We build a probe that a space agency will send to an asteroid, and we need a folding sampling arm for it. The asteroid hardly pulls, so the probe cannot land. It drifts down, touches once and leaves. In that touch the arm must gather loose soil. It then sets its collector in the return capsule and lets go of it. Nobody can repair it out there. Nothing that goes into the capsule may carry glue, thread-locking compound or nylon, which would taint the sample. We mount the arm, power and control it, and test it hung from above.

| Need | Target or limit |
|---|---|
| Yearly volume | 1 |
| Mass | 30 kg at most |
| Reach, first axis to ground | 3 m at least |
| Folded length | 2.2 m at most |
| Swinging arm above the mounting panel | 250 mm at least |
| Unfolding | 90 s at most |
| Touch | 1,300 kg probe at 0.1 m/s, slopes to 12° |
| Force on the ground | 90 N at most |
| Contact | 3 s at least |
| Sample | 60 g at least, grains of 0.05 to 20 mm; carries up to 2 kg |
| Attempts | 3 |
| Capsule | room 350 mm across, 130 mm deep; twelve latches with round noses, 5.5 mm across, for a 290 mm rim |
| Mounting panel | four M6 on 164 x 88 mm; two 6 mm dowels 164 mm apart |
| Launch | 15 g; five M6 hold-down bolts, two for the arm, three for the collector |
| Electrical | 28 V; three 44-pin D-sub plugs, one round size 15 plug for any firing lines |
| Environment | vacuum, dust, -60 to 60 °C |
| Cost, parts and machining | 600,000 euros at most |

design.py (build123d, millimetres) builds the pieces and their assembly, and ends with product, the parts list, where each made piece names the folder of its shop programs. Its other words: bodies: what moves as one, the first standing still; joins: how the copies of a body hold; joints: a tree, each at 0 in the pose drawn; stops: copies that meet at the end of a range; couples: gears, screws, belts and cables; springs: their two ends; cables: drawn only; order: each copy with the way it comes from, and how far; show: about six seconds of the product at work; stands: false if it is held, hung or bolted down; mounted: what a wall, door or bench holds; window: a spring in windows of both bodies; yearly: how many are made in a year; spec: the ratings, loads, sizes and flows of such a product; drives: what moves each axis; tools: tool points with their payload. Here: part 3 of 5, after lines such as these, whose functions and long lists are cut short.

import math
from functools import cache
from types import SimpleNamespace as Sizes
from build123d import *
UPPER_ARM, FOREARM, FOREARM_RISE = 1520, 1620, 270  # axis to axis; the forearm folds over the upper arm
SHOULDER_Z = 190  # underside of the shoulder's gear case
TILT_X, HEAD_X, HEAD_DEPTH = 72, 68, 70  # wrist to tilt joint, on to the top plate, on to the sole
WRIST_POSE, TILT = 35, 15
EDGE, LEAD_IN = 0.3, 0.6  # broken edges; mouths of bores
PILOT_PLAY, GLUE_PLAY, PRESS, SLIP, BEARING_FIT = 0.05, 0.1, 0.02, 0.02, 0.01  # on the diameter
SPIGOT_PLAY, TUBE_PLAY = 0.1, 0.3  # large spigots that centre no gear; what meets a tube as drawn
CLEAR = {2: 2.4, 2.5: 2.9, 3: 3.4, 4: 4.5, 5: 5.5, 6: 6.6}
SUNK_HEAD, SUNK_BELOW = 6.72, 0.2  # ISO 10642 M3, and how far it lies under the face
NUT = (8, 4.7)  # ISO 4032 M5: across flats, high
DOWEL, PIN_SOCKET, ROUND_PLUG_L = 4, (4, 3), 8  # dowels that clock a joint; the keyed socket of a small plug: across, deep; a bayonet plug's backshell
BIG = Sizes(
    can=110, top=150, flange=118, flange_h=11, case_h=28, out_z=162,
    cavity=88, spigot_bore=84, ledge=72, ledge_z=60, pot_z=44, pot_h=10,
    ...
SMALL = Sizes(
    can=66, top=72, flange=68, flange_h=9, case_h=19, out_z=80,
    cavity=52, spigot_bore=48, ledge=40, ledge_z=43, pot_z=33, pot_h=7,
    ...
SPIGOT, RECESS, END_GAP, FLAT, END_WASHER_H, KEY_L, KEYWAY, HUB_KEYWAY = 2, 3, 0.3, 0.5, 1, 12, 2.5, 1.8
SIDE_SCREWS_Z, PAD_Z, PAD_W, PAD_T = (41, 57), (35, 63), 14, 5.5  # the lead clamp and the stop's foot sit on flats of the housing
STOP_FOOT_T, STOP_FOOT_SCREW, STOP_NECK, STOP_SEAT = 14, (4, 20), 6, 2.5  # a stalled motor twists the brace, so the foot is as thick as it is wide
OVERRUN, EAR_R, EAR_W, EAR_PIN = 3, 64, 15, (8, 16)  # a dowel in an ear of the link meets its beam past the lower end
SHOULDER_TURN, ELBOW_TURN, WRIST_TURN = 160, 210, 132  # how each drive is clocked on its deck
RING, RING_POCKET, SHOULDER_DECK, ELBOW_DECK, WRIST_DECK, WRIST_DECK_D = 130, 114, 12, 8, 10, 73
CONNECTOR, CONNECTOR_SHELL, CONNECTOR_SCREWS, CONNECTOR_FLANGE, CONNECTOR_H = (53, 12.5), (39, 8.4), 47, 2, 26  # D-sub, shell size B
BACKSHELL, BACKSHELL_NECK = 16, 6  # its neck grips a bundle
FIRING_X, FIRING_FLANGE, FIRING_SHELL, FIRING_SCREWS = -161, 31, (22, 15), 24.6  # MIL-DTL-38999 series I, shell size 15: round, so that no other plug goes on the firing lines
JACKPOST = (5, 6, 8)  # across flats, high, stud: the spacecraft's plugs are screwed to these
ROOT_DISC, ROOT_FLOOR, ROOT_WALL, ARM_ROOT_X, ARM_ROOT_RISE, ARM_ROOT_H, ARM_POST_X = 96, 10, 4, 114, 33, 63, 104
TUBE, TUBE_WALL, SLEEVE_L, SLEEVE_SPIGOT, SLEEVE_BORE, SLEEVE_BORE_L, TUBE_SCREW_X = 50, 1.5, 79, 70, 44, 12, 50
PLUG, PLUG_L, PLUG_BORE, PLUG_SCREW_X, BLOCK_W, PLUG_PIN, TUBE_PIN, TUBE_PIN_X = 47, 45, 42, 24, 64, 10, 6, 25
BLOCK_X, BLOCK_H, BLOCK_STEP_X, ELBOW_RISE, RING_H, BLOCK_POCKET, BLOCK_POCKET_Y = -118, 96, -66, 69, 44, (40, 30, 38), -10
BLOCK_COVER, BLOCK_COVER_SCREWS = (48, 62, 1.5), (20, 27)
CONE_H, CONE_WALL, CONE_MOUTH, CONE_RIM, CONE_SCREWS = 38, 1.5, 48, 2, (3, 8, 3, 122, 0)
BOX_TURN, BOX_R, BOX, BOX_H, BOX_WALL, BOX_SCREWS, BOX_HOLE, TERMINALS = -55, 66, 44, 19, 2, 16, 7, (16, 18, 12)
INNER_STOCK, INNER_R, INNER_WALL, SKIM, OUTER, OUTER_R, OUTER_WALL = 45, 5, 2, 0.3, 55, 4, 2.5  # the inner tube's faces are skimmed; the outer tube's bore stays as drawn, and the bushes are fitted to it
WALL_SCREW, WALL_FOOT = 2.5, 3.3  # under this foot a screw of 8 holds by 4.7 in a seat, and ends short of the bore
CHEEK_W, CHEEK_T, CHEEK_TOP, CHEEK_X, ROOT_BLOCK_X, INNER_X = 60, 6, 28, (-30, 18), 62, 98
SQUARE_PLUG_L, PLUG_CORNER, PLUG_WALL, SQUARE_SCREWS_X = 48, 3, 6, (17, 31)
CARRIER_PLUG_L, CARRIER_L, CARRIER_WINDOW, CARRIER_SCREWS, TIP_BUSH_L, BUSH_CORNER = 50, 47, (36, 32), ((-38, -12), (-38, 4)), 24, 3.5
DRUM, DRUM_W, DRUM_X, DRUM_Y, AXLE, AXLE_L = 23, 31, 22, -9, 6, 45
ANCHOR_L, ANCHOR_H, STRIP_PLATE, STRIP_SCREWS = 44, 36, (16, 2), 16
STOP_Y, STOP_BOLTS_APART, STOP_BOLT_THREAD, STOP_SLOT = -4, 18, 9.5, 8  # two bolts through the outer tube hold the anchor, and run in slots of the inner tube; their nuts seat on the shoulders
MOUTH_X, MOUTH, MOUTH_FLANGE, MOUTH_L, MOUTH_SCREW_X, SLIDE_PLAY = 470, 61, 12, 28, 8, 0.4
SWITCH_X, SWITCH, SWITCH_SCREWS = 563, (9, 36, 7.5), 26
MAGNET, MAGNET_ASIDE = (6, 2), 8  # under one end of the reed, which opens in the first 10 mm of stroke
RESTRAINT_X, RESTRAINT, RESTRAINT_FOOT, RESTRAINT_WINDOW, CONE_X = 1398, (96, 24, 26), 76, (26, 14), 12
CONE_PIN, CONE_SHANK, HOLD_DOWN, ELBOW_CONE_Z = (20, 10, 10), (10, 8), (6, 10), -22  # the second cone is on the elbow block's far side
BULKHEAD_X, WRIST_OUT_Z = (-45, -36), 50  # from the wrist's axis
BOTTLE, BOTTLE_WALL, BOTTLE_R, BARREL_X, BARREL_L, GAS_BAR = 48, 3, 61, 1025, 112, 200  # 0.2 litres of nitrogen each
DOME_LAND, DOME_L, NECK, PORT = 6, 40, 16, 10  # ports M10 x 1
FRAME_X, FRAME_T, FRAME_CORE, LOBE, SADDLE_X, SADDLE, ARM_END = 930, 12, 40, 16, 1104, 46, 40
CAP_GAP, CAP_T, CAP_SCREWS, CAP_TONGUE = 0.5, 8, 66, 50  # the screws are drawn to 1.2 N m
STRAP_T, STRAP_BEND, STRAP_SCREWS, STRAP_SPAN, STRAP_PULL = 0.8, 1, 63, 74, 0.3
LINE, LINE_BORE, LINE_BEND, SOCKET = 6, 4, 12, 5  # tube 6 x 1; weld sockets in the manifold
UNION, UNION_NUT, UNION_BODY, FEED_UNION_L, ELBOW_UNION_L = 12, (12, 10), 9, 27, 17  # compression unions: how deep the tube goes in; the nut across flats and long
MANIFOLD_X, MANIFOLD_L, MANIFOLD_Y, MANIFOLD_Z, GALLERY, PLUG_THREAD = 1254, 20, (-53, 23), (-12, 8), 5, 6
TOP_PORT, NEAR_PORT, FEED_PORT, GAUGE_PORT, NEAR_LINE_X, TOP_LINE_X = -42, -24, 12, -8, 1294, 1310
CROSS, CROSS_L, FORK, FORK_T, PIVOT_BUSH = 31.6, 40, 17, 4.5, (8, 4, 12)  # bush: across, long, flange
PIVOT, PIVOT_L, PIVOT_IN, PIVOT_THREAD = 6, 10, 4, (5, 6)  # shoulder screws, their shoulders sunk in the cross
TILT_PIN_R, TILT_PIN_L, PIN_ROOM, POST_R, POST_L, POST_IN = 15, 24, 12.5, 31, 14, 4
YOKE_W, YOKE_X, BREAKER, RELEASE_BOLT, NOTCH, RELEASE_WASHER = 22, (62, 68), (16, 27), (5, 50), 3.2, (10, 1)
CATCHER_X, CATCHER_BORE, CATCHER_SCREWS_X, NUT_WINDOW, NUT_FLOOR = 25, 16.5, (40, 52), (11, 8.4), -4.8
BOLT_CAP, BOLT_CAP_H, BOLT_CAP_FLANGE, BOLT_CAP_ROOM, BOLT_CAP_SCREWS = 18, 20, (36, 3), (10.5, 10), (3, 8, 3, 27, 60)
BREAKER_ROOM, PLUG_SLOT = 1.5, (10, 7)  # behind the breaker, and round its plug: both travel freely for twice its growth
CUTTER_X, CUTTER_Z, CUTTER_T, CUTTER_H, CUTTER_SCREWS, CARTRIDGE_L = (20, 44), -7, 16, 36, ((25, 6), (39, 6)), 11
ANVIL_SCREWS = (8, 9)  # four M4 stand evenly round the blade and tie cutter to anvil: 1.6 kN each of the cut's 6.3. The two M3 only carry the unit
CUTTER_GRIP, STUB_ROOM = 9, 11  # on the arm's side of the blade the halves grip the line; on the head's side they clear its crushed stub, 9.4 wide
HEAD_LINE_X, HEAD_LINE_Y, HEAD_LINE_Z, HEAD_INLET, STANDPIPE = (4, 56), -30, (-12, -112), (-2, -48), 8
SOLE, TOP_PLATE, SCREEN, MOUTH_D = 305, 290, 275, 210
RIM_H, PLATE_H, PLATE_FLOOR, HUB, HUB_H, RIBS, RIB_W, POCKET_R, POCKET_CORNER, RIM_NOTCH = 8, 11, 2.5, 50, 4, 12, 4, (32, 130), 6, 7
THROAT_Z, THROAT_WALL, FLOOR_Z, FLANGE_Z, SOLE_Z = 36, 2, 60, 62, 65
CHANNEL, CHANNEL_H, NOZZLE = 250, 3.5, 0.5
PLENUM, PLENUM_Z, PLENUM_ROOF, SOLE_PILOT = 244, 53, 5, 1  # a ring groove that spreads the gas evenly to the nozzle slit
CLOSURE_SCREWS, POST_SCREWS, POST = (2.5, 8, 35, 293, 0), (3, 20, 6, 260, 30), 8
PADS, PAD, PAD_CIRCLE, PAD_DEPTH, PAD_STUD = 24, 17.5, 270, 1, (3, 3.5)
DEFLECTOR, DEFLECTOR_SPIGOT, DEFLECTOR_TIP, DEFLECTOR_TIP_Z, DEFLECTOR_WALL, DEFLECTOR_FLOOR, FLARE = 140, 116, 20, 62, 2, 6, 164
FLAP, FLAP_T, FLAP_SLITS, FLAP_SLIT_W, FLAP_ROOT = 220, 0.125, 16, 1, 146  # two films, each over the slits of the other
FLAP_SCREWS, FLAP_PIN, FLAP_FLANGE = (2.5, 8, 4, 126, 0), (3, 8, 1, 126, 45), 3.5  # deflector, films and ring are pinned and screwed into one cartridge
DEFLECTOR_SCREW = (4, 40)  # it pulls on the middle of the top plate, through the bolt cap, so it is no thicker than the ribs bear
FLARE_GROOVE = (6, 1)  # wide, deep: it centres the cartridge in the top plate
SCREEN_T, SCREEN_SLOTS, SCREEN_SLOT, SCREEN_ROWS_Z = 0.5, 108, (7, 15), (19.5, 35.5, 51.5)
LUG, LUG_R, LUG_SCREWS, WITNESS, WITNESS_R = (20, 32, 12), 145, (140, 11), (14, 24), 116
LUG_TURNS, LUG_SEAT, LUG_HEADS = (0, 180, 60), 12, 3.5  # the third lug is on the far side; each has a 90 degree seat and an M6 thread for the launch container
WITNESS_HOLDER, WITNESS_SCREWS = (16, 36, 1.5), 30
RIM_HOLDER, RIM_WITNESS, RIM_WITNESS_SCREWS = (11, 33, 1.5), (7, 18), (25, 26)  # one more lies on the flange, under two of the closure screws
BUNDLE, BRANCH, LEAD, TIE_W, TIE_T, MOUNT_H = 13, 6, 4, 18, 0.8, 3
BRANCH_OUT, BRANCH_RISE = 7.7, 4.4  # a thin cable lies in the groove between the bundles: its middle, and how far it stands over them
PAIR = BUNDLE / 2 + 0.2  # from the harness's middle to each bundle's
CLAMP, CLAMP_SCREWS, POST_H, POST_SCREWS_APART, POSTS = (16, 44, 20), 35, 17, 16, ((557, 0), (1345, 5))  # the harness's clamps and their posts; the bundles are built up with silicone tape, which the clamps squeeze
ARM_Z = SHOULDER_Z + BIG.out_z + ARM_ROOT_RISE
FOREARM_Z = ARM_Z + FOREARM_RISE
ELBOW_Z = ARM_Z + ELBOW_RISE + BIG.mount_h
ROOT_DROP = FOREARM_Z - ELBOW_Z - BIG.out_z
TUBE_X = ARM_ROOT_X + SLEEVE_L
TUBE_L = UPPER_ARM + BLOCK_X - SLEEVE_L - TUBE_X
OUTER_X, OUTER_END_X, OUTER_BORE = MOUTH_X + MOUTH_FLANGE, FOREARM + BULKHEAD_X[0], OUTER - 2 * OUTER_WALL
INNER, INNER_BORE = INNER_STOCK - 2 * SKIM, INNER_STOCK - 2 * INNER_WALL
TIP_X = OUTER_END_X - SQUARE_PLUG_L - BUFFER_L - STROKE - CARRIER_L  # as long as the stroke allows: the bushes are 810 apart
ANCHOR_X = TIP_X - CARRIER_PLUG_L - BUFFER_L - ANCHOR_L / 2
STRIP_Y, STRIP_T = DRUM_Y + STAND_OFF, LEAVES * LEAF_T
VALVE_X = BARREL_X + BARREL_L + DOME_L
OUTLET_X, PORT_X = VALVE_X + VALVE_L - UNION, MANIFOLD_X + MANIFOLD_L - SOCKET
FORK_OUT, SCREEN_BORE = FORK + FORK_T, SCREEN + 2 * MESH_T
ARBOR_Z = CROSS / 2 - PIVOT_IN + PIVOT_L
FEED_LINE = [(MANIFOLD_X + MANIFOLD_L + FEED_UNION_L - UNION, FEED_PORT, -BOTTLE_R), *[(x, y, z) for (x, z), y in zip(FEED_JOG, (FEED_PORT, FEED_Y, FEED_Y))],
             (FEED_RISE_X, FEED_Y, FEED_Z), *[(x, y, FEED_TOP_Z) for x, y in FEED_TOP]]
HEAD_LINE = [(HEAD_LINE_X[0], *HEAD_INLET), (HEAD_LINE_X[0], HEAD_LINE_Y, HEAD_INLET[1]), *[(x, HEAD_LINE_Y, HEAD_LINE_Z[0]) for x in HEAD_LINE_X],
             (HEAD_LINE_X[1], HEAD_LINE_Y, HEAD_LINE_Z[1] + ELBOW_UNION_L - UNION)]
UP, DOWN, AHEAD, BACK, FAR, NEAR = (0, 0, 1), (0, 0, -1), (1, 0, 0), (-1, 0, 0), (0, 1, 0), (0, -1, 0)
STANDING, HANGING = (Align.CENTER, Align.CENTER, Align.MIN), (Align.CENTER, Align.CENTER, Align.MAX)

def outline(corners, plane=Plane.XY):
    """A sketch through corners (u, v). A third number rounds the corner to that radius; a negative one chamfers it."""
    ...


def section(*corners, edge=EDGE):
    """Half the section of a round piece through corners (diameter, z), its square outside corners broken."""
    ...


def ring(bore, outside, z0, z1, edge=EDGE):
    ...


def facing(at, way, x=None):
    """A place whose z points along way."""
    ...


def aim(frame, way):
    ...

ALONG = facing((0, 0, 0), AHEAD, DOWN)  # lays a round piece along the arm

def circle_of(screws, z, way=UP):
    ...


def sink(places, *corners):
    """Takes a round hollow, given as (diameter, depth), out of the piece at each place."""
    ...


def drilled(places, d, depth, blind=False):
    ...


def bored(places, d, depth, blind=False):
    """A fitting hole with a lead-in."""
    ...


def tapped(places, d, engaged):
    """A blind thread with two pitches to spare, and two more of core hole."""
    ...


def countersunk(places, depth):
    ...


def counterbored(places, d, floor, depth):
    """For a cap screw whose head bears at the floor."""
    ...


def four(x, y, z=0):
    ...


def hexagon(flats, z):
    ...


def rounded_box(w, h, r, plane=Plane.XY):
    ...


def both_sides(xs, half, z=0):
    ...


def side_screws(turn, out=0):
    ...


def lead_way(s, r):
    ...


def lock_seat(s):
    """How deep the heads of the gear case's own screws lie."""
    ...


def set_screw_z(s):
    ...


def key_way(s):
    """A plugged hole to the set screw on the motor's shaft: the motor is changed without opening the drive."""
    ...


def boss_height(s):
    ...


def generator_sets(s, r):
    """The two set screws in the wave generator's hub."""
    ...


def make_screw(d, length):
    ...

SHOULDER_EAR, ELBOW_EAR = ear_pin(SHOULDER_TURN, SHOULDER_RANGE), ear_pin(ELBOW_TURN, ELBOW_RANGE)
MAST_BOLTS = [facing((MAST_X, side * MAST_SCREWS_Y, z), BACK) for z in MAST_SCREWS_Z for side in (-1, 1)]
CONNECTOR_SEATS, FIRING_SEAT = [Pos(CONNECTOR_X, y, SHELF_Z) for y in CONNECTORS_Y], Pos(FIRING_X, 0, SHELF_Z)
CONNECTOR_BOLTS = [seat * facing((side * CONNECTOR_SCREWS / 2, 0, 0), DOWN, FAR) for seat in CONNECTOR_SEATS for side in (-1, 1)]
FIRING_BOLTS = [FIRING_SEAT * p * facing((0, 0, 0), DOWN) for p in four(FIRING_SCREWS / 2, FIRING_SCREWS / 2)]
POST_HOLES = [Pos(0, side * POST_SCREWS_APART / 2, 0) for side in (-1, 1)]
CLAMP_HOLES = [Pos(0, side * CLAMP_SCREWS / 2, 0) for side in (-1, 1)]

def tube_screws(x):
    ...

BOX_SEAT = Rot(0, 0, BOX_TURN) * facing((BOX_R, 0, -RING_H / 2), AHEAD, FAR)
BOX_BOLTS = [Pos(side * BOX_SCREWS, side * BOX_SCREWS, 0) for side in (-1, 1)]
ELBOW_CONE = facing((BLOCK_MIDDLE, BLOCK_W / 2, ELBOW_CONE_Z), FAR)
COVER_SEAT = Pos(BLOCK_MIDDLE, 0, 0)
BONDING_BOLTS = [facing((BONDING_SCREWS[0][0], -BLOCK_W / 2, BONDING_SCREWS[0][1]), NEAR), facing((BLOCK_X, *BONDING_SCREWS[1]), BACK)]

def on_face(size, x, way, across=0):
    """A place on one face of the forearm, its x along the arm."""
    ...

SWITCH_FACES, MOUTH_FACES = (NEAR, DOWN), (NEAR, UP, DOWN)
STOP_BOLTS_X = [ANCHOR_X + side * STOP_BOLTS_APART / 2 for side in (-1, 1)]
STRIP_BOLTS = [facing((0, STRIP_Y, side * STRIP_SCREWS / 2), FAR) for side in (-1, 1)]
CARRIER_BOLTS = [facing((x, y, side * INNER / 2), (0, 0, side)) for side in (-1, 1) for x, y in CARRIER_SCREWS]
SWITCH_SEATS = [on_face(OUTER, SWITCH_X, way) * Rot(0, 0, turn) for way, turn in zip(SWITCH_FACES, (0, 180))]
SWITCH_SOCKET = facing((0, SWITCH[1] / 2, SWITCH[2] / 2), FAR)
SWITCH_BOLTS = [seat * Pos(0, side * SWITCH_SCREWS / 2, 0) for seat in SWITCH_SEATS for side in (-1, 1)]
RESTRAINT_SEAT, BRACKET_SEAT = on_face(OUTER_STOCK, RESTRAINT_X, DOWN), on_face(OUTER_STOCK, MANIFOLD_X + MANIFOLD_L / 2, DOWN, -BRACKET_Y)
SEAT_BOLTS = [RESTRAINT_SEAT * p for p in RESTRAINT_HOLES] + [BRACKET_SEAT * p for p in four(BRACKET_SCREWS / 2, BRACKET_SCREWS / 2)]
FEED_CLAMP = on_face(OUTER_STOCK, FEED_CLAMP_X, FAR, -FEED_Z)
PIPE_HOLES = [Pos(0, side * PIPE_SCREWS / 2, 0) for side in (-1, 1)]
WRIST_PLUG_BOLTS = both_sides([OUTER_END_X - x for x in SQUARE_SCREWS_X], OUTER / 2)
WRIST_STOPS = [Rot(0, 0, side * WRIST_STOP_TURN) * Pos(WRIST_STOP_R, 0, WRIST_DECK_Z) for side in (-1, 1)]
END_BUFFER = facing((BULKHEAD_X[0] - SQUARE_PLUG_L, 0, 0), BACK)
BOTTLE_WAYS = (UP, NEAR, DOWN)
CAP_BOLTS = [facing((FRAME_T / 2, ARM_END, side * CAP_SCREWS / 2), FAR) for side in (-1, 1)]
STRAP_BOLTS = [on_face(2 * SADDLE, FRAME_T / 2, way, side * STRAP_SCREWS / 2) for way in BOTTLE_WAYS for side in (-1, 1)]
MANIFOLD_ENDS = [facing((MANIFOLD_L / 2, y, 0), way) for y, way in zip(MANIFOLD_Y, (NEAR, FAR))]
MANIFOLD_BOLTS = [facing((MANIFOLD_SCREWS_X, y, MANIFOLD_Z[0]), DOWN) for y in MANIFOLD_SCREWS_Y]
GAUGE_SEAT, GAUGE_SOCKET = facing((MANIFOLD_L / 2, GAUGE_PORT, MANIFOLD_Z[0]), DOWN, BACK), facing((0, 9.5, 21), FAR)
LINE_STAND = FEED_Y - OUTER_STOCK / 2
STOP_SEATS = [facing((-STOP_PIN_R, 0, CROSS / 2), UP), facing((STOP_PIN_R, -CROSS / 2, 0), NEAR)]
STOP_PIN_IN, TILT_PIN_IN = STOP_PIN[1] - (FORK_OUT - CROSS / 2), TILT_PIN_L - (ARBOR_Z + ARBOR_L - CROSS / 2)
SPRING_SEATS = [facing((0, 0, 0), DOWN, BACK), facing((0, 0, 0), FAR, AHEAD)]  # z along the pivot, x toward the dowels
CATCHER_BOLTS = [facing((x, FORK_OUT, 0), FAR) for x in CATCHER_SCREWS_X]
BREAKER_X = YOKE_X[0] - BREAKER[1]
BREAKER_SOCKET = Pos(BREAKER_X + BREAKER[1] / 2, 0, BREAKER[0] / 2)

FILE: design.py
def make_release_bolt():
    (d, long), notch = RELEASE_BOLT, -RELEASE_WASHER[1] - PLATE_H
    with BuildPart() as bolt:
        add(make_screw(d, long))
        revolve(section((NOTCH, notch), (2 * d - NOTCH, notch - 1), (2 * d - NOTCH, notch + 1)), Axis.Z, mode=Mode.SUBTRACT)
    return bolt.part


def make_bolt_catcher():
    half, near = YOKE_W / 2, 2 * GLUE_PLAY - FORK
    with BuildPart() as catcher:  # it keeps the nut from turning, and after the release holds breaker, nut and stub
        extrude(outline([(CATCHER_X, near, 2), (YOKE_X[0], near, 7), (YOKE_X[0], FORK, 7), (CATCHER_X, FORK, 2)]), half, both=True)
        drilled([facing((YOKE_X[0], 0, 0), AHEAD)], CATCHER_BORE, BREAKER[1] + BREAKER_ROOM)
        extrude(rounded_box(*NUT_WINDOW, 2.6, Plane((BREAKER_X - NUT[1] / 2, 0, NUT_FLOOR))), YOKE_W, dir=UP, mode=Mode.SUBTRACT)
        extrude(rounded_box(*PLUG_SLOT, PLUG_SLOT[1] / 2, Plane((BREAKER_SOCKET.position.X - BREAKER_ROOM / 2, 0, 0))), half, dir=UP, mode=Mode.SUBTRACT)
        tapped([p * Pos(0, 0, -FORK_T) for p in CATCHER_BOLTS], 3, 10 - FORK_T)
    return catcher.part


CARTRIDGE_SEAT = facing((sum(CUTTER_X) / 2, -FORK_OUT - CUTTER_T, HEAD_LINE_Z[0]), NEAR, AHEAD)
ANVIL_BOLTS = [CARTRIDGE_SEAT * p for p in four(*ANVIL_SCREWS)]


def cutter_half(start, end, hole):
    """One half of the cutter's body, which is split round the line."""
    with BuildPart() as half:
        extrude(rounded_box(CUTTER_X[1] - CUTTER_X[0], CUTTER_H, 4, Plane((sum(CUTTER_X) / 2, start, CUTTER_Z), AHEAD, NEAR)), start - end, dir=NEAR)
        mouth, long = facing((CUTTER_X[1], HEAD_LINE_Y, HEAD_LINE_Z[0]), AHEAD), CUTTER_X[1] - CUTTER_X[0]
        drilled([mouth], LINE - 2 * PRESS, long)
        drilled([mouth], STUB_ROOM, long - CUTTER_GRIP)
        drilled(ANVIL_BOLTS, hole, CUTTER_T)
        drilled([facing((x, end, z), NEAR) for x, z in CUTTER_SCREWS], CLEAR[3], start - end)
    return half.part


def make_cutter_anvil():
    return cutter_half(-FORK_OUT, HEAD_LINE_Y, 4)


def make_tube_cutter():
    return cutter_half(HEAD_LINE_Y, -FORK_OUT - CUTTER_T, CLEAR[4])


def make_cutter_cartridge():
    with BuildPart() as cartridge:
        revolve(section((0, 0), (14, 0), (14, CARTRIDGE_L - 4), (PORT, CARTRIDGE_L - 4), (PORT, CARTRIDGE_L), (0, CARTRIDGE_L)), Axis.Z)
    return cartridge.part


# ================================================================ head
LINE_HOLE = Pos(-HEAD_LINE_Z[1], HEAD_LINE_Y, 0)
LUG_BOLTS = [Rot(0, 0, turn) * facing((LUG_SCREWS[0], side * LUG_SCREWS[1], 0), DOWN) for turn in LUG_TURNS for side in (-1, 1)]
WITNESS_SEATS = circle_of((0, 0, 3, 2 * WITNESS_R, 15), PLATE_H - PLATE_FLOOR, DOWN)
WITNESS_BOLTS = [seat * Pos(0, side * WITNESS_SCREWS / 2, 0) for seat in WITNESS_SEATS for side in (-1, 1)]
CLOSURE_BOLTS = circle_of(CLOSURE_SCREWS, FLANGE_Z, DOWN)
RIM_BOLTS = [CLOSURE_BOLTS[k].position for k in RIM_WITNESS_SCREWS]
RIM_SEAT = facing((RIM_BOLTS[0] + RIM_BOLTS[1]) / 2, DOWN, (RIM_BOLTS[1] - RIM_BOLTS[0]).cross(Vector(UP)))


def make_top_plate():
    seat = YOKE_X[1] - HEAD_X
    with BuildPart() as plate:
        revolve(section((0, -HUB_H), (HUB, -HUB_H), (HUB, 0), (TOP_PLATE, 0), (TOP_PLATE, RIM_H), (SCREEN - GLUE_PLAY, RIM_H), (SCREEN - GLUE_PLAY, PLATE_H), (0, PLATE_H)), Axis.Z)
        with BuildSketch() as pockets:
            Circle(POCKET_R[1])
            Circle(POCKET_R[0], mode=Mode.SUBTRACT)
            with PolarLocations(TOP_PLATE / 4, RIBS):
                Rectangle(TOP_PLATE / 2, RIB_W, mode=Mode.SUBTRACT)
            fillet(pockets.vertices(), POCKET_CORNER)
        extrude(amount=PLATE_H - PLATE_FLOOR, mode=Mode.SUBTRACT)
        with PolarLocations(TOP_PLATE / 2 + 1, RIBS, 180 / RIBS):  # latch notches for the capsule's capture ring
            Cylinder(RIM_NOTCH / 2, RIM_H, align=STANDING, mode=Mode.SUBTRACT)
        with Locations((0, 0, seat)):  # the yoke is keyed in this slot
            Box(YOKE_W + GLUE_PLAY, HUB, HUB_H, align=HANGING, mode=Mode.SUBTRACT)
        drilled([Pos(0, 0, PLATE_H)], CLEAR[RELEASE_BOLT[0]], PLATE_H - seat)
        tapped(circle_of(BOLT_CAP_SCREWS, PLATE_H), 3, BOLT_CAP_SCREWS[1] - BOLT_CAP_FLANGE[1])
        drilled(WITNESS_BOLTS, 2, PLATE_FLOOR)
        drilled(circle_of(POST_SCREWS, PLATE_H), CLEAR[3], PLATE_H)
        drilled([LINE_HOLE * Pos(0, 0, PLATE_H)], LINE + 0.3, PLATE_FLOOR)
        drilled(LUG_BOLTS, 3, RIM_H)
        revolve(ring(FLARE - 2 * FLARE_GROOVE[0], FLARE + SPIGOT_PLAY, PLATE_H - FLARE_GROOVE[1], PLATE_H, edge=0), Axis.Z, mode=Mode.SUBTRACT)
    return plate.part


def make_base_ring():
    throat, nose, roof, pilot = MOUTH_D + 2 * THROAT_WALL, HEAD_DEPTH - NOZZLE, PLENUM_Z - PLENUM_ROOF, CHANNEL - SPIGOT_PLAY
    with BuildPart() as base:
        revolve(section((MOUTH_D, THROAT_Z), (throat, THROAT_Z), (throat, roof), (CHANNEL, roof), (CHANNEL, FLOOR_Z), (SCREEN - GLUE_PLAY, FLOOR_Z), (SCREEN - GLUE_PLAY, FLANGE_Z), (SOLE, FLANGE_Z), (SOLE, SOLE_Z),
                        (pilot, SOLE_Z), (pilot, SOLE_Z + SOLE_PILOT), (PLENUM, SOLE_Z + SOLE_PILOT, 0), (PLENUM, PLENUM_Z), (throat, PLENUM_Z), (throat, nose), (MOUTH_D, nose)), Axis.Z)
        drilled(circle_of(CLOSURE_SCREWS, SOLE_Z), CLEAR[CLOSURE_SCREWS[0]], SOLE_Z - FLANGE_Z)
        countersunk(circle_of(POST_SCREWS, SOLE_Z), SOLE_Z - FLOOR_Z)
        drilled([LINE_HOLE * Pos(0, 0, PLENUM_Z)], LINE, PLENUM_ROOF)
    return base.part


def make_standpipe():
    top, plate, roof = HEAD_LINE_X[1] + ELBOW_UNION_L - UNION - HEAD_X, PLATE_H + GLUE_PLAY, PLENUM_Z - PLENUM_ROOF
    with BuildPart() as pipe:  # pressed into the base ring, and kept there by the top plate
        revolve(section((LINE_BORE, top, 0), (LINE, top), (LINE, plate), (STANDPIPE, plate), (STANDPIPE, roof), (LINE + PRESS, roof), (LINE + PRESS, PLENUM_Z), (LINE_BORE, PLENUM_Z, 0)), Axis.Z)
    return pipe.part


def make_bolt_cap():
    (flange, thick), (room, deep), screw = BOLT_CAP_FLANGE, BOLT_CAP_ROOM, DEFLECTOR_SCREW[0]
    with BuildPart() as cap:  # it catches the release bolt's head, and carries the deflector's screw
        revolve(section((0, 0), (flange, 0), (flange, thick), (BOLT_CAP, thick), (BOLT_CAP, BOLT_CAP_H), (0, BOLT_CAP_H)), Axis.Z)
        sink([facing((0, 0, 0), DOWN)], (room, 0), (room, deep), (screw, deep), (screw, BOLT_CAP_H), (0, BOLT_CAP_H))
        drilled(circle_of(BOLT_CAP_SCREWS, thick), CLEAR[3], thick)
    return cap.part


PAD_SEATS = circle_of((0, 0, PADS, PAD_CIRCLE, 0), HEAD_DEPTH)


def make_sole():
    lip = MOUTH_D + 2 * THROAT_WALL + 2 * NOZZLE
    with BuildPart() as sole:  # it closes the plenum, and its lip leaves the nozzle slit round the mouth
        revolve(section((CHANNEL, SOLE_Z), (SOLE, SOLE_Z), (SOLE, HEAD_DEPTH, -1), (lip, HEAD_DEPTH), (lip, SOLE_Z + CHANNEL_H), (CHANNEL, SOLE_Z + CHANNEL_H)), Axis.Z)
        drilled(circle_of(CLOSURE_SCREWS, HEAD_DEPTH), CLOSURE_SCREWS[0], HEAD_DEPTH - SOLE_Z)
        drilled(PAD_SEATS, PAD, PAD_DEPTH)
        drilled(PAD_SEATS, PAD_STUD[0], HEAD_DEPTH - SOLE_Z)
    return sole.part

def make_head_post():
    with BuildPart() as post:
        revolve(ring(0, POST, PLATE_H, FLOOR_Z), Axis.Z)
        tapped([Pos(0, 0, FLOOR_Z), facing((0, 0, PLATE_H), DOWN)], 3, POST_SCREWS[1] - PLATE_H)
    return post.part


FLAP_SEAT = THROAT_Z - 2 * FLAP_T - FLAP_FLANGE


def make_deflector():
    spigot, t, hole = DEFLECTOR_SPIGOT - GLUE_PLAY, DEFLECTOR_WALL, CLEAR[DEFLECTOR_SCREW[0]]
    shoulder = THROAT_Z + (DEFLECTOR - spigot + 2 * t) * (DEFLECTOR_TIP_Z - THROAT_Z - t) / (DEFLECTOR - DEFLECTOR_TIP)
    with BuildPart() as cone:  # its spigot centres films and ring; one screw in its tip draws the whole cartridge into the top plate's groove
        revolve(section((hole, DEFLECTOR_TIP_Z), (DEFLECTOR_TIP, DEFLECTOR_TIP_Z), (DEFLECTOR, THROAT_Z + t), (DEFLECTOR, THROAT_Z), (spigot, THROAT_Z), (spigot, THROAT_Z - 3), (spigot - 2 * t, THROAT_Z - 3),
                        (spigot - 2 * t, shoulder), (DEFLECTOR_TIP + 4, DEFLECTOR_TIP_Z - DEFLECTOR_FLOOR), (hole, DEFLECTOR_TIP_Z - DEFLECTOR_FLOOR, 0)), Axis.Z)
        drilled(circle_of(FLAP_SCREWS, THROAT_Z, DOWN), FLAP_SCREWS[0], FLAP_SCREWS[1])
        bored(circle_of(FLAP_PIN, THROAT_Z, DOWN), FLAP_PIN[0] - PRESS, FLAP_PIN[1])
    return cone.part


def cartridge_holes(z, depth):
    drilled(circle_of(FLAP_SCREWS, z), CLEAR[FLAP_SCREWS[0]], depth)
    drilled(circle_of(FLAP_PIN, z), FLAP_PIN[0] + GLUE_PLAY, depth)


def make_flap_ring():
    foot, rim, t = FLAP_SEAT + FLAP_FLANGE, PLATE_H - FLARE_GROOVE[1], DEFLECTOR_WALL
    with BuildPart() as flare:  # clamps the flap and turns the flow outward
        revolve(section((DEFLECTOR_SPIGOT, foot), (DEFLECTOR, foot), (DEFLECTOR, PLATE_H + 14, 20), (FLARE, PLATE_H + t), (FLARE, rim), (FLARE - 4 * t, rim),
                        (DEFLECTOR - 2 * t, PLATE_H + 12, 22), (DEFLECTOR - 2 * t, FLAP_SEAT), (DEFLECTOR_SPIGOT, FLAP_SEAT)), Axis.Z)
        cartridge_holes(foot, FLAP_FLANGE)
    return flare.part


def make_flap(first_slit=0):
    with BuildPart() as flap:
        with BuildSketch():
            Circle(FLAP / 2)
            Circle(DEFLECTOR_SPIGOT / 2, mode=Mode.SUBTRACT)
            with PolarLocations((FLAP_ROOT + FLAP) / 4 + 1, FLAP_SLITS, first_slit):
                SlotOverall((FLAP - FLAP_ROOT) / 2 + 2, FLAP_SLIT_W, mode=Mode.SUBTRACT)
        extrude(amount=FLAP_T)
        cartridge_holes(FLAP_T, FLAP_T)
    return flap.part


def make_backing_flap():
    return make_flap(180 / FLAP_SLITS)  # on the dowel its petals cover the other film's slits, whichever way up either lies


def make_mesh():
    with BuildPart() as mesh:
        revolve(ring(SCREEN, SCREEN_BORE, RIM_H, FLANGE_Z, edge=0), Axis.Z)
    return mesh.part


def make_screen():
    with BuildPart() as screen:
        revolve(ring(SCREEN_BORE, SCREEN_BORE + 2 * SCREEN_T, RIM_H, FLANGE_Z, edge=0), Axis.Z)
        with Locations(*[(0, 0, z) for z in SCREEN_ROWS_Z]), PolarLocations(SCREEN_BORE / 2, SCREEN_SLOTS, 180 / SCREEN_SLOTS):
            Box(4 * SCREEN_T, *SCREEN_SLOT, mode=Mode.SUBTRACT)
    return screen.part


def make_contact_pad():
    with BuildPart() as pad:
        Cylinder((PAD - 2 * GLUE_PLAY) / 2, 2 * PAD_DEPTH, align=STANDING)
        Cylinder(PAD_STUD[0] / 2, PAD_STUD[1], align=HANGING)
    return pad.part


def make_witness_plate(size=WITNESS_HOLDER, glass=WITNESS, apart=WITNESS_SCREWS, screw=2):
    high = size[2]
    with BuildPart() as holder:
        extrude(rounded_box(*size[:2], 2), high)
        extrude(rounded_box(*glass, 1, Plane.XY.offset(high)), -EDGE, mode=Mode.SUBTRACT)
        drilled([Pos(0, side * apart / 2, high) for side in (-1, 1)], CLEAR[screw], high)
    return holder.part


def make_rim_witness_plate():
    return make_witness_plate(RIM_HOLDER, RIM_WITNESS, (RIM_BOLTS[1] - RIM_BOLTS[0]).length, CLOSURE_SCREWS[0])


def make_capture_lug():
    high, bolt = LUG[2], HOLD_DOWN[0]
    with BuildPart() as lug:
        extrude(rounded_box(*LUG[:2], 4), high)
        counterbored([Pos(LUG_SCREWS[0] - LUG_R, side * LUG_SCREWS[1], high) for side in (-1, 1)], 3, LUG_HEADS, high)
        sink([Pos(0, 0, high)], (LUG_SEAT, 0), (bolt, (LUG_SEAT - bolt) / 2), (bolt, high), (0, high))
    return lug.part


def make_block(size, r=2):
    with BuildPart() as block:
        extrude(rounded_box(*size[:2], r), size[2])
    return block.part


# ================================================================ harness fittings
def make_base_connector():
    with BuildPart() as connector:  # the flange lies under the shelf; the keyed shell points down, the backshell up
        extrude(rounded_box(*CONNECTOR, 2), -CONNECTOR_FLANGE)
        extrude(rounded_box(CONNECTOR_SHELL[0], BACKSHELL, 3), CONNECTOR_H - BACKSHELL_NECK)
        revolve(ring(BUNDLE, BACKSHELL - FLAT, CONNECTOR_H - BACKSHELL_NECK, CONNECTOR_H, edge=0), Axis.Z)
        a, b = CONNECTOR_SHELL[0] / 2, CONNECTOR_SHELL[1] / 2
        extrude(outline([(-a, b, 2.6), (1.5 - a, -b, 2.6), (a - 1.5, -b, 2.6), (a, b, 2.6)]), CONNECTOR_FLANGE + JACKPOST[1], dir=DOWN)
        drilled([Pos(side * CONNECTOR_SCREWS / 2, 0, 0) for side in (-1, 1)], CLEAR[3], CONNECTOR_FLANGE)
    return connector.part


def make_firing_connector():
    (shell, long), neck = FIRING_SHELL, CONNECTOR_H - BACKSHELL_NECK
    with BuildPart() as connector:  # it sits as the others do; its plug locks on three bayonet pins
        revolve(section((0, -CONNECTOR_FLANGE), (shell - 3, -CONNECTOR_FLANGE), (shell - 3, -long), (shell, -long), (shell, neck - 5), (2 * BRANCH, neck), (2 * BRANCH, CONNECTOR_H), (BRANCH, CONNECTOR_H), (BRANCH, neck), (0, neck)), Axis.Z)
        extrude(rounded_box(FIRING_FLANGE, FIRING_FLANGE, 3), -CONNECTOR_FLANGE)
        with Locations((0, 0, 4 - long)), PolarLocations(shell / 2, 3):
            Cylinder(1, 2, rotation=(0, 90, 0))
        drilled(four(FIRING_SCREWS / 2, FIRING_SCREWS / 2), CLEAR[3], CONNECTOR_FLANGE)
    return connector.part


def make_jackpost():
    flats, high, stud = JACKPOST
    with BuildPart() as post:
        extrude(hexagon(flats, 0), high)
        revolve(ring(0, 3, -stud, 1), Axis.Z)
        drilled([Pos(0, 0, high)], 3, high - 1)
    return post.part


def make_harness_post():
    floor = POST_H - WALL_FOOT
    with BuildPart() as post:
        extrude(rounded_box(*CLAMP[:2], 3), POST_H)
        with Locations((0, 0, POST_H)):  # the branch lies in this groove, under the bundles
            Box(CLAMP[0], BRANCH + FLAT, BRANCH_RISE, align=HANGING, mode=Mode.SUBTRACT)
        counterbored([p * Pos(0, 0, POST_H) for p in POST_HOLES], WALL_SCREW, floor, POST_H)
        tapped([p * Pos(0, 0, POST_H) for p in CLAMP_HOLES], 3, 25 - CLAMP[2])
    return post.part


def make_harness_clamp():
    (long, wide, high), a, r = CLAMP, PAIR + BUNDLE / 2, BUNDLE / 2
    with BuildPart() as clamp:  # a bridge over both bundles and the firing cable
        extrude(outline([(-wide / 2, 0), (-a, 0), (-a, BUNDLE + BRANCH_RISE, r), (a, BUNDLE + BRANCH_RISE, r), (a, 0), (wide / 2, 0), (wide / 2, high, 1), (-wide / 2, high, 1)], Plane.YZ), long / 2, both=True)
        drilled([p * Pos(0, 0, high) for p in CLAMP_HOLES], CLEAR[3], high)
    return clamp.part


def loop(grow, branch):
    """A sketch across x round the two bundles and the firing cable on them, and round the branch under them."""
    a, r = PAIR + BUNDLE / 2 + grow, BUNDLE / 2 + grow
    return outline([(-a, -r - branch * BRANCH_RISE, r), (a, -r - branch * BRANCH_RISE, r), (a, r + BRANCH_RISE, r), (-a, r + BRANCH_RISE, r)], Plane.YZ)


def make_tie(saddle):
    with BuildPart() as tie:
        extrude(loop(TIE_T, saddle), TIE_W / 2, both=True)
        if saddle:
            with Locations((0, PAIR + BUNDLE / 2 + 2, 0)):
                Box(TIE_W, 8, BUNDLE)
            drilled([facing((TIE_W, PAIR + BUNDLE / 2 + MOUNT_H + TUBE / 2, 0), AHEAD)], TUBE, 2 * TIE_W)
        else:
            with Locations((0, 0, -BUNDLE / 2)):
                Box(TIE_W, TIE_W, MOUNT_H, align=HANGING)
        extrude(loop(0, saddle), TIE_W / 2, both=True, mode=Mode.SUBTRACT)
    return tie.part


# ================================================================ where each copy goes, and in which order
places, bodies, joins, order = {}, {"base": []}, [], []


def copy(piece, body, place):
    places.setdefault(piece, []).append(place)
    bodies.setdefault(body, []).append(name := f"{piece}-{len(places[piece])}")
    return name


def step(steps, copies, way=None, travel=200, **more):
    steps.append({"put": copies, **({"from": way, "travel": travel} if way else {}), **more})
    return copies


def put(steps, piece, body, spots, way=None, travel=200, onto=None, by=None, **more):
    """Puts copies in one step, and joins each to the copy named."""
    copies = step(steps, [copy(piece, body, p) for p in (spots if isinstance(spots, list) else [spots])], way, travel, **more)
    joins.extend([c, onto, by] for c in copies if onto)
    return copies if isinstance(spots, list) else copies[0]


def drive_in(steps, piece, body, frame, spots, travel=200, **more):
    """Screws and pins go in along their own axes, a step for each direction."""
    ways = {}
    for p in spots:
        ways.setdefault(tuple(round(v, 5) for v in aim(frame * p, UP)), []).append(frame * p)
    return [c for way, alike in ways.items() for c in put(steps, piece, body, alike, way, travel, **more)]


def screw_name(screws):
    return f"Screw M{screws[0]:g}x{screws[1]}"


def dowel_name(d, length):
    return f"Dowel {d}x{length}"


def group(steps, name, inner, way=None, travel=200, **more):
    steps.append({"group": name, "steps": inner})
    step(steps, ["@" + name], way, travel, **more)


def build_drive(joint, s, at, turn, fixed, moving, pose=0):
    """The steps that build one hinge drive. Gives them, and the copies that other pieces meet."""
    n = (lambda name: name.capitalize()) if s is BIG else (lambda name: "Wrist " + name.removeprefix("drive "))
    on, out, gear, fast = at * Rot(0, 0, turn), at * Rot(0, 0, pose), facing((0, 0, s.gear_z), DOWN, BACK), joint + " input"
    bolt = lambda steps, screws, body, frame, z, way: drive_in(steps, screw_name(screws), body, frame, circle_of(screws, z, way))
    steps, shaft, motor, made = [], [], [], Sizes()

    made.housing = put(steps, n("drive housing"), fixed, on)
    made.spindle = put(shaft, n("spindle"), moving, out)
    for z in (s.top - RECESS - s.width, s.low_z):
        if z == s.low_z:
            put(shaft, n("inner spacer"), moving, out * Pos(0, 0, z + s.width), DOWN)
            put(shaft, n("outer spacer"), fixed, on * Pos(0, 0, z + s.width), DOWN)
        inner, *_ = step(shaft, [copy(n("bearing " + part), body, on * Pos(0, 0, z)) for part, body in (("inner ring", moving), ("outer ring", fixed), ("balls", fixed))], DOWN)
        joins.append([inner, made.spindle, "press"])  # the outer ring slides in, and the retainer clamps it
    put(shaft, n("clamp ring"), moving, out * Pos(0, 0, s.low_z - s.ring_h), DOWN)
    bolt(shaft, s.ring_screws, moving, out, s.low_z - s.ring_h, DOWN)
    put(shaft, dowel_name(s.dowel, 3 * s.dowel), moving, out * Pos(-s.out_screws[3] / 2, 0, s.out_z - 2 * s.dowel), UP, onto=made.spindle, by="press")
    drive_in(shaft, dowel_name(*s.cup_pins[:2]), moving, out, circle_of(s.cup_pins, s.gear_z + s.cup_l + s.cup_pins[1] - boss_height(s) + END_GAP, DOWN), onto=made.spindle, by="press")  # they carry the peak torque
    group(steps, joint + " spindle", shaft, UP)
    retainer = put(steps, n("retainer"), fixed, on * Pos(0, 0, s.top), UP)
    put(steps, n("seal"), fixed, on * Pos(0, 0, s.top + FLAT), UP, onto=retainer, by="press")
    drive_in(steps, screw_name(s.retainer_screws), fixed, on, circle_of(s.retainer_screws, s.top + s.retainer_h)[s is BIG:])
    stator, rotor = step(steps, [copy(n("potentiometer " + part), body, frame * Pos(0, 0, s.pot_z)) for part, body, frame in (("stator", fixed, on), ("rotor", moving, out))], DOWN)
    joins.append([rotor, made.spindle, "glue"])  # the flat drives it; the compound takes up its play
    bolt(steps, s.pot_screws, fixed, on, s.pot_z, DOWN)
    drive_in(steps, dowel_name(*s.case_pin[:2]), fixed, on, circle_of(s.case_pin, s.case_h + s.case_pin[1] / 2, DOWN), onto=made.housing, by="press")
    put(steps, n("gear case"), fixed, on, DOWN)
    bolt(steps, s.lock_screws, fixed, on, lock_seat(s), DOWN)  # the gear's seat is still open: its runout is read against the spindle
    made.cup = put(steps, n("flexspline"), moving, out * gear, DOWN)
    washer_z = s.gear_z + s.cup_l - boss_height(s) - s.washer_h
    put(steps, n("cup washer"), moving, out * Pos(0, 0, washer_z), DOWN)
    bolt(steps, s.cup_screws, moving, out, washer_z, DOWN)
    put(steps, n("circular spline"), fixed, on * gear, DOWN)
    bolt(steps, s.gear_screws, fixed, on, s.gear_z - s.gear_w, DOWN)

    face = on * Pos(0, 0, s.motor_z)
    made.case, made.rotor, made.output = step(motor, [copy(n("motor " + part), body, face) for part, body in (("case", fixed), ("rotor", joint + " rotor"), ("output", fast))])
    spindle = put(motor, n("input shaft"), fast, on, UP)
    drive_in(motor, f"Set screw M3x{s.set_l}", fast, on, [facing((s.motor_shaft / 2 - FLAT + s.set_l, 0, set_screw_z(s)), AHEAD)])
    mount = put(motor, n("motor mount"), fixed, on, UP)
    bolt(motor, s.motor_screws, fixed, face, -s.motor_flange, DOWN)
    drive_in(motor, "Set screw M3x4", fixed, on, [key_way(s)])
    inner, outer = step(motor, [copy(n("input bearing " + part), body, on * Pos(0, 0, SPIGOT - s.journal_w)) for part, body in (("inner ring", fast), ("outer ring", fixed))], UP)
    joins.extend([[inner, spindle, "press"], [outer, mount, "press"]])
    if s.key:
        drive_in(motor, "Key", fast, on, [facing((0, s.shaft / 2 - KEYWAY, s.gear_z - (s.hub_l + END_GAP) / 2), FAR, UP)])
    made.generator = put(motor, n("wave generator"), fast, on * gear, UP)
    if not s.key:
        drive_in(motor, "Set screw M3x4", fast, on * gear, generator_sets(s, s.shaft / 2 - EDGE + 4)[:1])
    put(motor, n("end washer"), fast, on * Pos(0, 0, s.gear_z), UP)
    drive_in(motor, screw_name(s.end_screw), fast, on, [Pos(0, 0, s.gear_z + END_WASHER_H)])
    put(motor, n("motor heater"), fixed, face * Pos(0, 0, -0.8 * s.motor_l), DOWN, onto=made.case, by="glue")
    put(motor, n("motor plug"), fixed, face * Pos(0, 0, -s.motor_l), DOWN, onto=made.case, by="press")
    group(steps, joint + " motor", motor, DOWN)
    bolt(steps, s.case_screws, fixed, on, -s.mount_h, DOWN)
    if s is BIG:
        put(steps, "Hard stop", fixed, on, aim(on, AHEAD))
        put(steps, "Lead clamp", fixed, on * facing((0, s.can / 2 - FLAT, sum(PAD_Z) / 2), FAR, BACK), aim(on, FAR))
        drive_in(steps, "Screw M3x10", fixed, on, side_screws(90, PAD_T))
        drive_in(steps, screw_name(STOP_FOOT_SCREW), fixed, on, side_screws(0, STOP_FOOT_T))
        drive_in(steps, "Screw M4x12", fixed, on, circle_of(s.retainer_screws, s.top + s.retainer_h + STOP_SEAT)[:1])
    drive_in(steps, "Long lead plug" if s is BIG else "Lead plug", fixed, on, [lead_way(s, s.cavity / 2)], onto=stator, by="press")
    made.steps, made.on, made.out, made.sizes, made.fixed, made.moving = steps, on, out, s, fixed, moving
    return made


SHOULDER, ELBOW, ARM = Pos(0, 0, SHOULDER_Z), Pos(UPPER_ARM, 0, ELBOW_Z), Pos(UPPER_ARM, 0, FOREARM_Z)
BRACKET, FITTING = SHOULDER * Pos(0, 0, -BIG.mount_h), ELBOW * Pos(0, 0, -BIG.mount_h)
WRIST = ARM * Pos(FOREARM, 0, 0)
LINK = WRIST * Rot(0, 0, WRIST_POSE)
CENTRE = LINK * Pos(TILT_X, 0, 0)
YOKE = CENTRE * Rot(0, TILT, 0)
HEAD = YOKE * facing((HEAD_X, 0, 0), AHEAD, DOWN)
drives = {"shoulder": build_drive("shoulder", BIG, SHOULDER, SHOULDER_TURN, "base", "upper arm"),
          "elbow": build_drive("elbow", BIG, ELBOW, ELBOW_TURN, "upper arm", "forearm"),
          "wrist": build_drive("wrist", SMALL, WRIST * Pos(0, 0, WRIST_OUT_Z - SMALL.out_z), WRIST_TURN, "outer forearm", "wrist link", WRIST_POSE)}


def mount_drive(joint, screws, deck):
    d = drives[joint]
    group(order, joint + " drive", d.steps, UP, 300)
    drive_in(order, screw_name(screws), d.fixed, d.on, circle_of(d.sizes.deck_screws, -d.sizes.mount_h - deck, DOWN))


def bolt_output(joint, thick):
    d = drives[joint]
    drive_in(order, screw_name(d.sizes.out_screws), d.moving, d.out, circle_of(d.sizes.out_screws, d.sizes.out_z + thick))


def fit_ear_pin(steps, body, pin, onto):
    put(steps, dowel_name(*EAR_PIN), body, pin * Pos(0, 0, ROOT_FLOOR - EAR_PIN[1]), DOWN, onto=onto, by="press")


def build_upper_arm():
    put(order, "Shoulder bracket", "base", BRACKET)
    put(order, "Connector bracket", "base", BRACKET, BACK)
    drive_in(order, "Screw M4x12", "base", BRACKET, MAST_BOLTS)
    put(order, "Base connector", "base", [BRACKET * seat for seat in CONNECTOR_SEATS], DOWN, 60)
    put(order, "Firing connector", "base", BRACKET * FIRING_SEAT, DOWN, 60)
    for piece, bolts in (("Jackpost", CONNECTOR_BOLTS), ("Screw M3x8", FIRING_BOLTS)):
        drive_in(order, piece, "base", BRACKET, [p * Pos(0, 0, CONNECTOR_FLANGE) for p in bolts], 60)
    mount_drive("shoulder", (5, 25), SHOULDER_DECK)
    steps, body, axis = [], "upper arm", Pos(0, 0, ARM_Z)
    pins_x = (ARM_ROOT_X - PLUG_SCREW_X, UPPER_ARM + BLOCK_X + PLUG_SCREW_X)
    tube = put(steps, "Upper arm tube", body, axis * Pos(TUBE_X, 0, 0))
    ends = [put(steps, "Tube end", body, axis * facing((x, 0, 0), way, UP), tuple(-Vector(way)), onto=tube, by="glue") for x, way in ((ARM_ROOT_X, AHEAD), (UPPER_ARM + BLOCK_X, BACK))]
    for x, end in zip((TUBE_PIN_X, TUBE_L - TUBE_PIN_X), ends):  # four reamed dowels keep the elbow's axis parallel to the shoulder's while the glue sets
        put(steps, dowel_name(DOWEL, TUBE_PIN), body, axis * Pos(TUBE_X + x, 0, PLUG_BORE / 2), UP, onto=end, by="press")
    drive_in(steps, "Button screw M4x6", body, axis * Pos(TUBE_X, 0, 0), tube_screws(TUBE_SCREW_X) + tube_screws(TUBE_L - TUBE_SCREW_X))
    root = put(steps, "Upper arm root", body, SHOULDER * Pos(0, 0, BIG.out_z), BACK, onto=ends[0], by="glue")
    fitting = put(steps, "Elbow fitting", body, FITTING, AHEAD, onto=ends[1], by="glue")
    for x, block in zip(pins_x, (root, fitting)):
        put(steps, dowel_name(DOWEL, PLUG_PIN), body, axis * Pos(x, 0, PLUG_BORE / 2), UP, onto=block, by="press")
    drive_in(steps, "Screw M5x16", body, axis, both_sides(pins_x, BLOCK_W / 2))
    fit_ear_pin(steps, body, SHOULDER * Pos(0, 0, BIG.out_z) * SHOULDER_EAR, root)
    drive_in(steps, "Restraint cone", body, FITTING, [ELBOW_CONE], onto=fitting, by="press")
    put(steps, "Block cover", body, FITTING * COVER_SEAT, UP)
    drive_in(steps, "Screw M3x6", body, FITTING, [COVER_SEAT * p for p in four(*BLOCK_COVER_SCREWS, BLOCK_COVER[2])] + BONDING_BOLTS)
    group(order, "upper arm", steps, UP)
    bolt_output("shoulder", ROOT_FLOOR)
    mount_drive("elbow", BIG.deck_screws, ELBOW_DECK)
    put(order, "Motor cover", body, FITTING * Pos(0, 0, -RING_H), DOWN)
    drive_in(order, screw_name(CONE_SCREWS), body, FITTING, circle_of(CONE_SCREWS, -RING_H - CONE_RIM, DOWN))
    drive_in(order, "Terminal module", body, FITTING, [BOX_SEAT], onto=fitting, by="glue")
    drive_in(order, "Terminal box", body, FITTING, [BOX_SEAT])
    drive_in(order, "Screw M3x25", body, FITTING * BOX_SEAT * Pos(0, 0, BOX_H), BOX_BOLTS)


def fit_buffer(steps, body, place):
    step(steps, [copy(piece, body, place) for piece in ("Buffer plate", "Buffer")], aim(place, UP))


def build_slide():
    steps, pack, reel, plug, tip, anchor_at, body = [], [], [], [], ARM * Pos(TIP_X, 0, 0), ARM * Pos(ANCHOR_X, 0, 0), "outer forearm"
    # The spring pack is built on the bench: the strip is clamped to its anchor, and pulls it onto the buffer
    carrier = put(pack, "Spring carrier", "forearm", tip)
    fit_buffer(pack, "forearm", tip * facing((-CARRIER_PLUG_L, STOP_Y, 0), BACK))
    put(reel, "Spring drum", "drum", tip * Pos(DRUM_X, DRUM_Y, 0))
    put(reel, "Slide spring", "forearm", tip * Pos(DRUM_X, DRUM_Y, 0), UP)
    group(pack, "reel", reel, FAR)
    put(pack, "Drum axle", "forearm", tip * Pos(DRUM_X, DRUM_Y, -AXLE_L / 2), UP, onto=carrier, by="press")
    anchor = put(pack, "Spring anchor", body, anchor_at, NEAR)
    put(pack, "Strip plate", body, anchor_at * facing((0, STRIP_Y, 0), FAR, AHEAD), FAR)
    drive_in(pack, "Screw M3x8", body, anchor_at, [p * Pos(0, 0, STRIP_PLATE[1]) for p in STRIP_BOLTS])

    tube = put(steps, "Inner tube", "forearm", ARM)
    drive_in(steps, "Magnet", "forearm", ARM, [on_face(INNER - 2 * MAGNET[1], SWITCH_X, way, MAGNET_ASIDE) for way in SWITCH_FACES], onto=tube, by="glue")
    put(steps, "Tip bush", "forearm", tip, AHEAD)
    group(steps, "spring pack", pack, AHEAD)
    drive_in(steps, "Sunk screw M3x12", "forearm", tip, [on_face(OUTER_BORE - SLIDE_PLAY - 2 * SUNK_BELOW, -TIP_BUSH_L / 2, way) for way in (UP, DOWN)])
    drive_in(steps, "Button screw M4x8", "forearm", tip, CARRIER_BOLTS)
    put(steps, "Mouth bush", body, ARM * Pos(MOUTH_X, 0, 0), BACK, 450)
    root = put(steps, "Forearm root", "forearm", ARM, BACK, onto=tube, by="glue")
    drive_in(steps, "Button screw M4x8", "forearm", ARM, both_sides([INNER_X + x for x in SQUARE_SCREWS_X], INNER / 2))
    fit_ear_pin(steps, "forearm", ARM * Pos(0, 0, -ROOT_DROP) * ELBOW_EAR, root)
    tube = put(steps, "Outer tube", body, ARM, AHEAD, 950)
    drive_in(steps, "Button screw M2.5x4", body, ARM, [on_face(OUTER, OUTER_X + MOUTH_SCREW_X, way) for way in MOUTH_FACES])
    drive_in(steps, "Stop bolt", body, ARM, [Pos(x, STOP_Y, -OUTER / 2) for x in STOP_BOLTS_X])
    drive_in(steps, "Nut M5", body, ARM, [facing((x, STOP_Y, -OUTER / 2), DOWN, FAR) for x in STOP_BOLTS_X])
    switches = drive_in(steps, "Contact switch", body, ARM, SWITCH_SEATS)
    drive_in(steps, "Screw M2.5x10", body, ARM, [p * Pos(0, 0, SWITCH[2]) for p in SWITCH_BOLTS])
    for seat, switch in zip(SWITCH_SEATS, switches):
        drive_in(steps, "Lead plug", body, ARM * seat, [SWITCH_SOCKET], onto=switch, by="press")
    fitting = put(plug, "Wrist fitting", body, WRIST, onto=tube, by="glue")
    fit_buffer(plug, body, WRIST * END_BUFFER)
    put(plug, "Wrist stop", body, [WRIST * p * Pos(0, 0, -WRIST_DECK) for p in WRIST_STOPS], DOWN, onto=fitting, by="press")
    group(steps, "wrist fitting", plug, AHEAD)
    drive_in(steps, "Button screw M4x8", body, ARM, WRIST_PLUG_BOLTS)
    group(order, "forearm", steps, UP)
    bolt_output("elbow", ROOT_FLOOR)
    return tube


VALVES = [ARM * facing(Vector(way) * BOTTLE_R + (VALVE_X, 0, 0), AHEAD, Vector(barrel).cross(Vector(AHEAD))) for way, barrel in zip(BOTTLE_WAYS, (NEAR, DOWN, FAR))]
MANIFOLD = ARM * Pos(MANIFOLD_X, 0, -BOTTLE_R)
FEED_END, HEAD_END = [facing(end, Vector(end) - before) for end, before in ((FEED_LINE[-1], FEED_LINE[-2]), HEAD_LINE[:2])]

def build_gas(tube):
    steps, pipes, feed, body, valves = [], [], [], "outer forearm", []
    put(order, "Manifold bracket", body, MANIFOLD, DOWN)
    fitting = put(order, "Restraint fitting", body, ARM * RESTRAINT_SEAT, DOWN, onto=tube, by="glue")
    drive_in(order, "Screw M3x8", body, ARM, [p * Pos(0, 0, WALL_FOOT) for p in SEAT_BOLTS])
    put(order, "Restraint cone", body, ARM * RESTRAINT_SEAT * Pos(CONE_X, 0, RESTRAINT[2]), DOWN, onto=fitting, by="press")
    put(steps, "Neck frame", body, ARM * Pos(FRAME_X, 0, 0))
    for k, way in enumerate(BOTTLE_WAYS):
        bottle, on = [], ARM * Pos(Vector(way) * BOTTLE_R)
        barrel = put(bottle, "Bottle barrel", body, on * Pos(BARREL_X, 0, 0) * ALONG)
        drive_in(bottle, "Bottle dome", body, on, [facing((BARREL_X, 0, 0), BACK), facing((BARREL_X + BARREL_L, 0, 0), AHEAD)], onto=barrel, by="weld")  # electron beam, through the wall, X-rayed
        drive_in(bottle, "Fill valve", body, on, [facing((BARREL_X - DOME_L, 0, 0), BACK)])
        valves.append(step(bottle, [copy("Firing valve body", body, VALVES[k]), copy("Firing valve ram", f"ram {k + 1}", VALVES[k])], AHEAD)[0])
        group(steps, f"bottle {k + 1}", bottle, AHEAD)
        drive_in(steps, "Bulkhead nut", body, on, [facing((FRAME_X, 0, 0), BACK)])
    put(steps, "Saddle frame", body, ARM * Pos(SADDLE_X, 0, 0), AHEAD)
    for way in BOTTLE_WAYS:
        drive_in(steps, "Bottle strap", body, ARM, [on_face(2 * SADDLE, SADDLE_X + FRAME_T / 2, way)])
    drive_in(steps, "Screw M3x6", body, ARM * Pos(SADDLE_X, 0, 0), [p * Pos(0, 0, STRAP_T) for p in STRAP_BOLTS])
    # The lines are TIG-welded into the manifold on the bench. Every other joint is a compression union: its ferrule is crimped on the tube, and its nut comes undone
    manifold = put(pipes, "Manifold", body, MANIFOLD)
    nipple = put(pipes, "Nipple", body, ARM * Pos(OUTLET_X, 0, -BOTTLE_R) * ALONG, BACK, onto=manifold, by="weld")
    union = put(pipes, "Feed union", body, MANIFOLD * Pos(MANIFOLD_L, FEED_PORT, 0) * ALONG, AHEAD, onto=manifold, by="weld")
    near, top = [put(pipes, line, body, ARM, AHEAD, onto=manifold, by="weld") for line in ("Near line", "Top line")]
    drive_in(pipes, "Gallery plug", body, MANIFOLD, MANIFOLD_ENDS)
    group(steps, "manifold", pipes, AHEAD)
    joins.extend([line, valve, "crimp"] for line, valve in zip((top, near, nipple), valves))
    group(order, "gas cluster", steps, NEAR)
    for x in (FRAME_X, SADDLE_X):
        put(order, "Frame cap", body, ARM * Pos(x, 0, 0), FAR)
        drive_in(order, "Screw M4x16", body, ARM * Pos(x, CAP_GAP + CAP_T, 0), CAP_BOLTS)
    drive_in(order, "Screw M3x25", body, MANIFOLD, MANIFOLD_BOLTS)
    sensor, = drive_in(order, "Pressure sensor", body, MANIFOLD, [GAUGE_SEAT])
    drive_in(order, "Lead plug", body, MANIFOLD * GAUGE_SEAT, [GAUGE_SOCKET], onto=sensor, by="press")
    line = put(feed, "Feed line", body, ARM, onto=union, by="crimp")
    drive_in(feed, "Hose end", body, ARM, [FEED_END], onto=line, by="crimp")
    put(order, "Line clamp", body, ARM * FEED_CLAMP, FAR)
    group(order, "feed line", feed, path=[(UNION + 2, 0, 0), (0, 200, 0)])
    put(order, "Line clamp", body, ARM * FEED_CLAMP * facing((0, 0, 2 * LINE_STAND), DOWN, AHEAD), FAR)
    drive_in(order, "Screw M2.5x16", body, ARM * FEED_CLAMP * Pos(0, 0, 2 * LINE_STAND), PIPE_HOLES)


SPRINGS, SPRING_PLACES = ("Centring spring", "Pitch spring"), [frame * seat * Pos(0, 0, ARBOR_Z + END_GAP) for frame, seat in zip((CENTRE, YOKE), SPRING_SEATS)]


def fit_bushes(steps, body, frame, ways, onto):
    for way in ways:
        inward = -Vector(way)
        put(steps, "Pivot bush", body, frame * facing(Vector(way) * FORK, inward), onto=onto, by="press", path=[aim(frame, inward * FORK), aim(frame, (60 if body != "head" else -60, 0, 0))])


def pin_fork(k, cross, stop_side, body):
    """Pins one fork to the cross: a plain pivot and the stop on one side, the centring spring on the other."""
    seat = CENTRE * SPRING_SEATS[k]
    drive_in(order, "Pivot screw", "cross", CENTRE, [facing(Vector(stop_side) * (CROSS / 2 - PIVOT_IN), stop_side)])
    drive_in(order, "Stop pin", "cross", CENTRE, [STOP_SEATS[k] * Pos(0, 0, -STOP_PIN_IN)], onto=cross, by="press")
    drive_in(order, dowel_name(DOWEL, TILT_PIN_L), "cross", seat, [Pos(TILT_PIN_R, 0, CROSS / 2 - TILT_PIN_IN)], onto=cross, by="press")
    put(order, SPRINGS[k], body, SPRING_PLACES[k], aim(seat, UP))
    drive_in(order, "Spring arbor", "cross", seat, [Pos(0, 0, ARBOR_Z)])
    drive_in(order, "Long pivot screw", "cross", seat, [Pos(0, 0, CROSS / 2 - PIVOT_IN)])
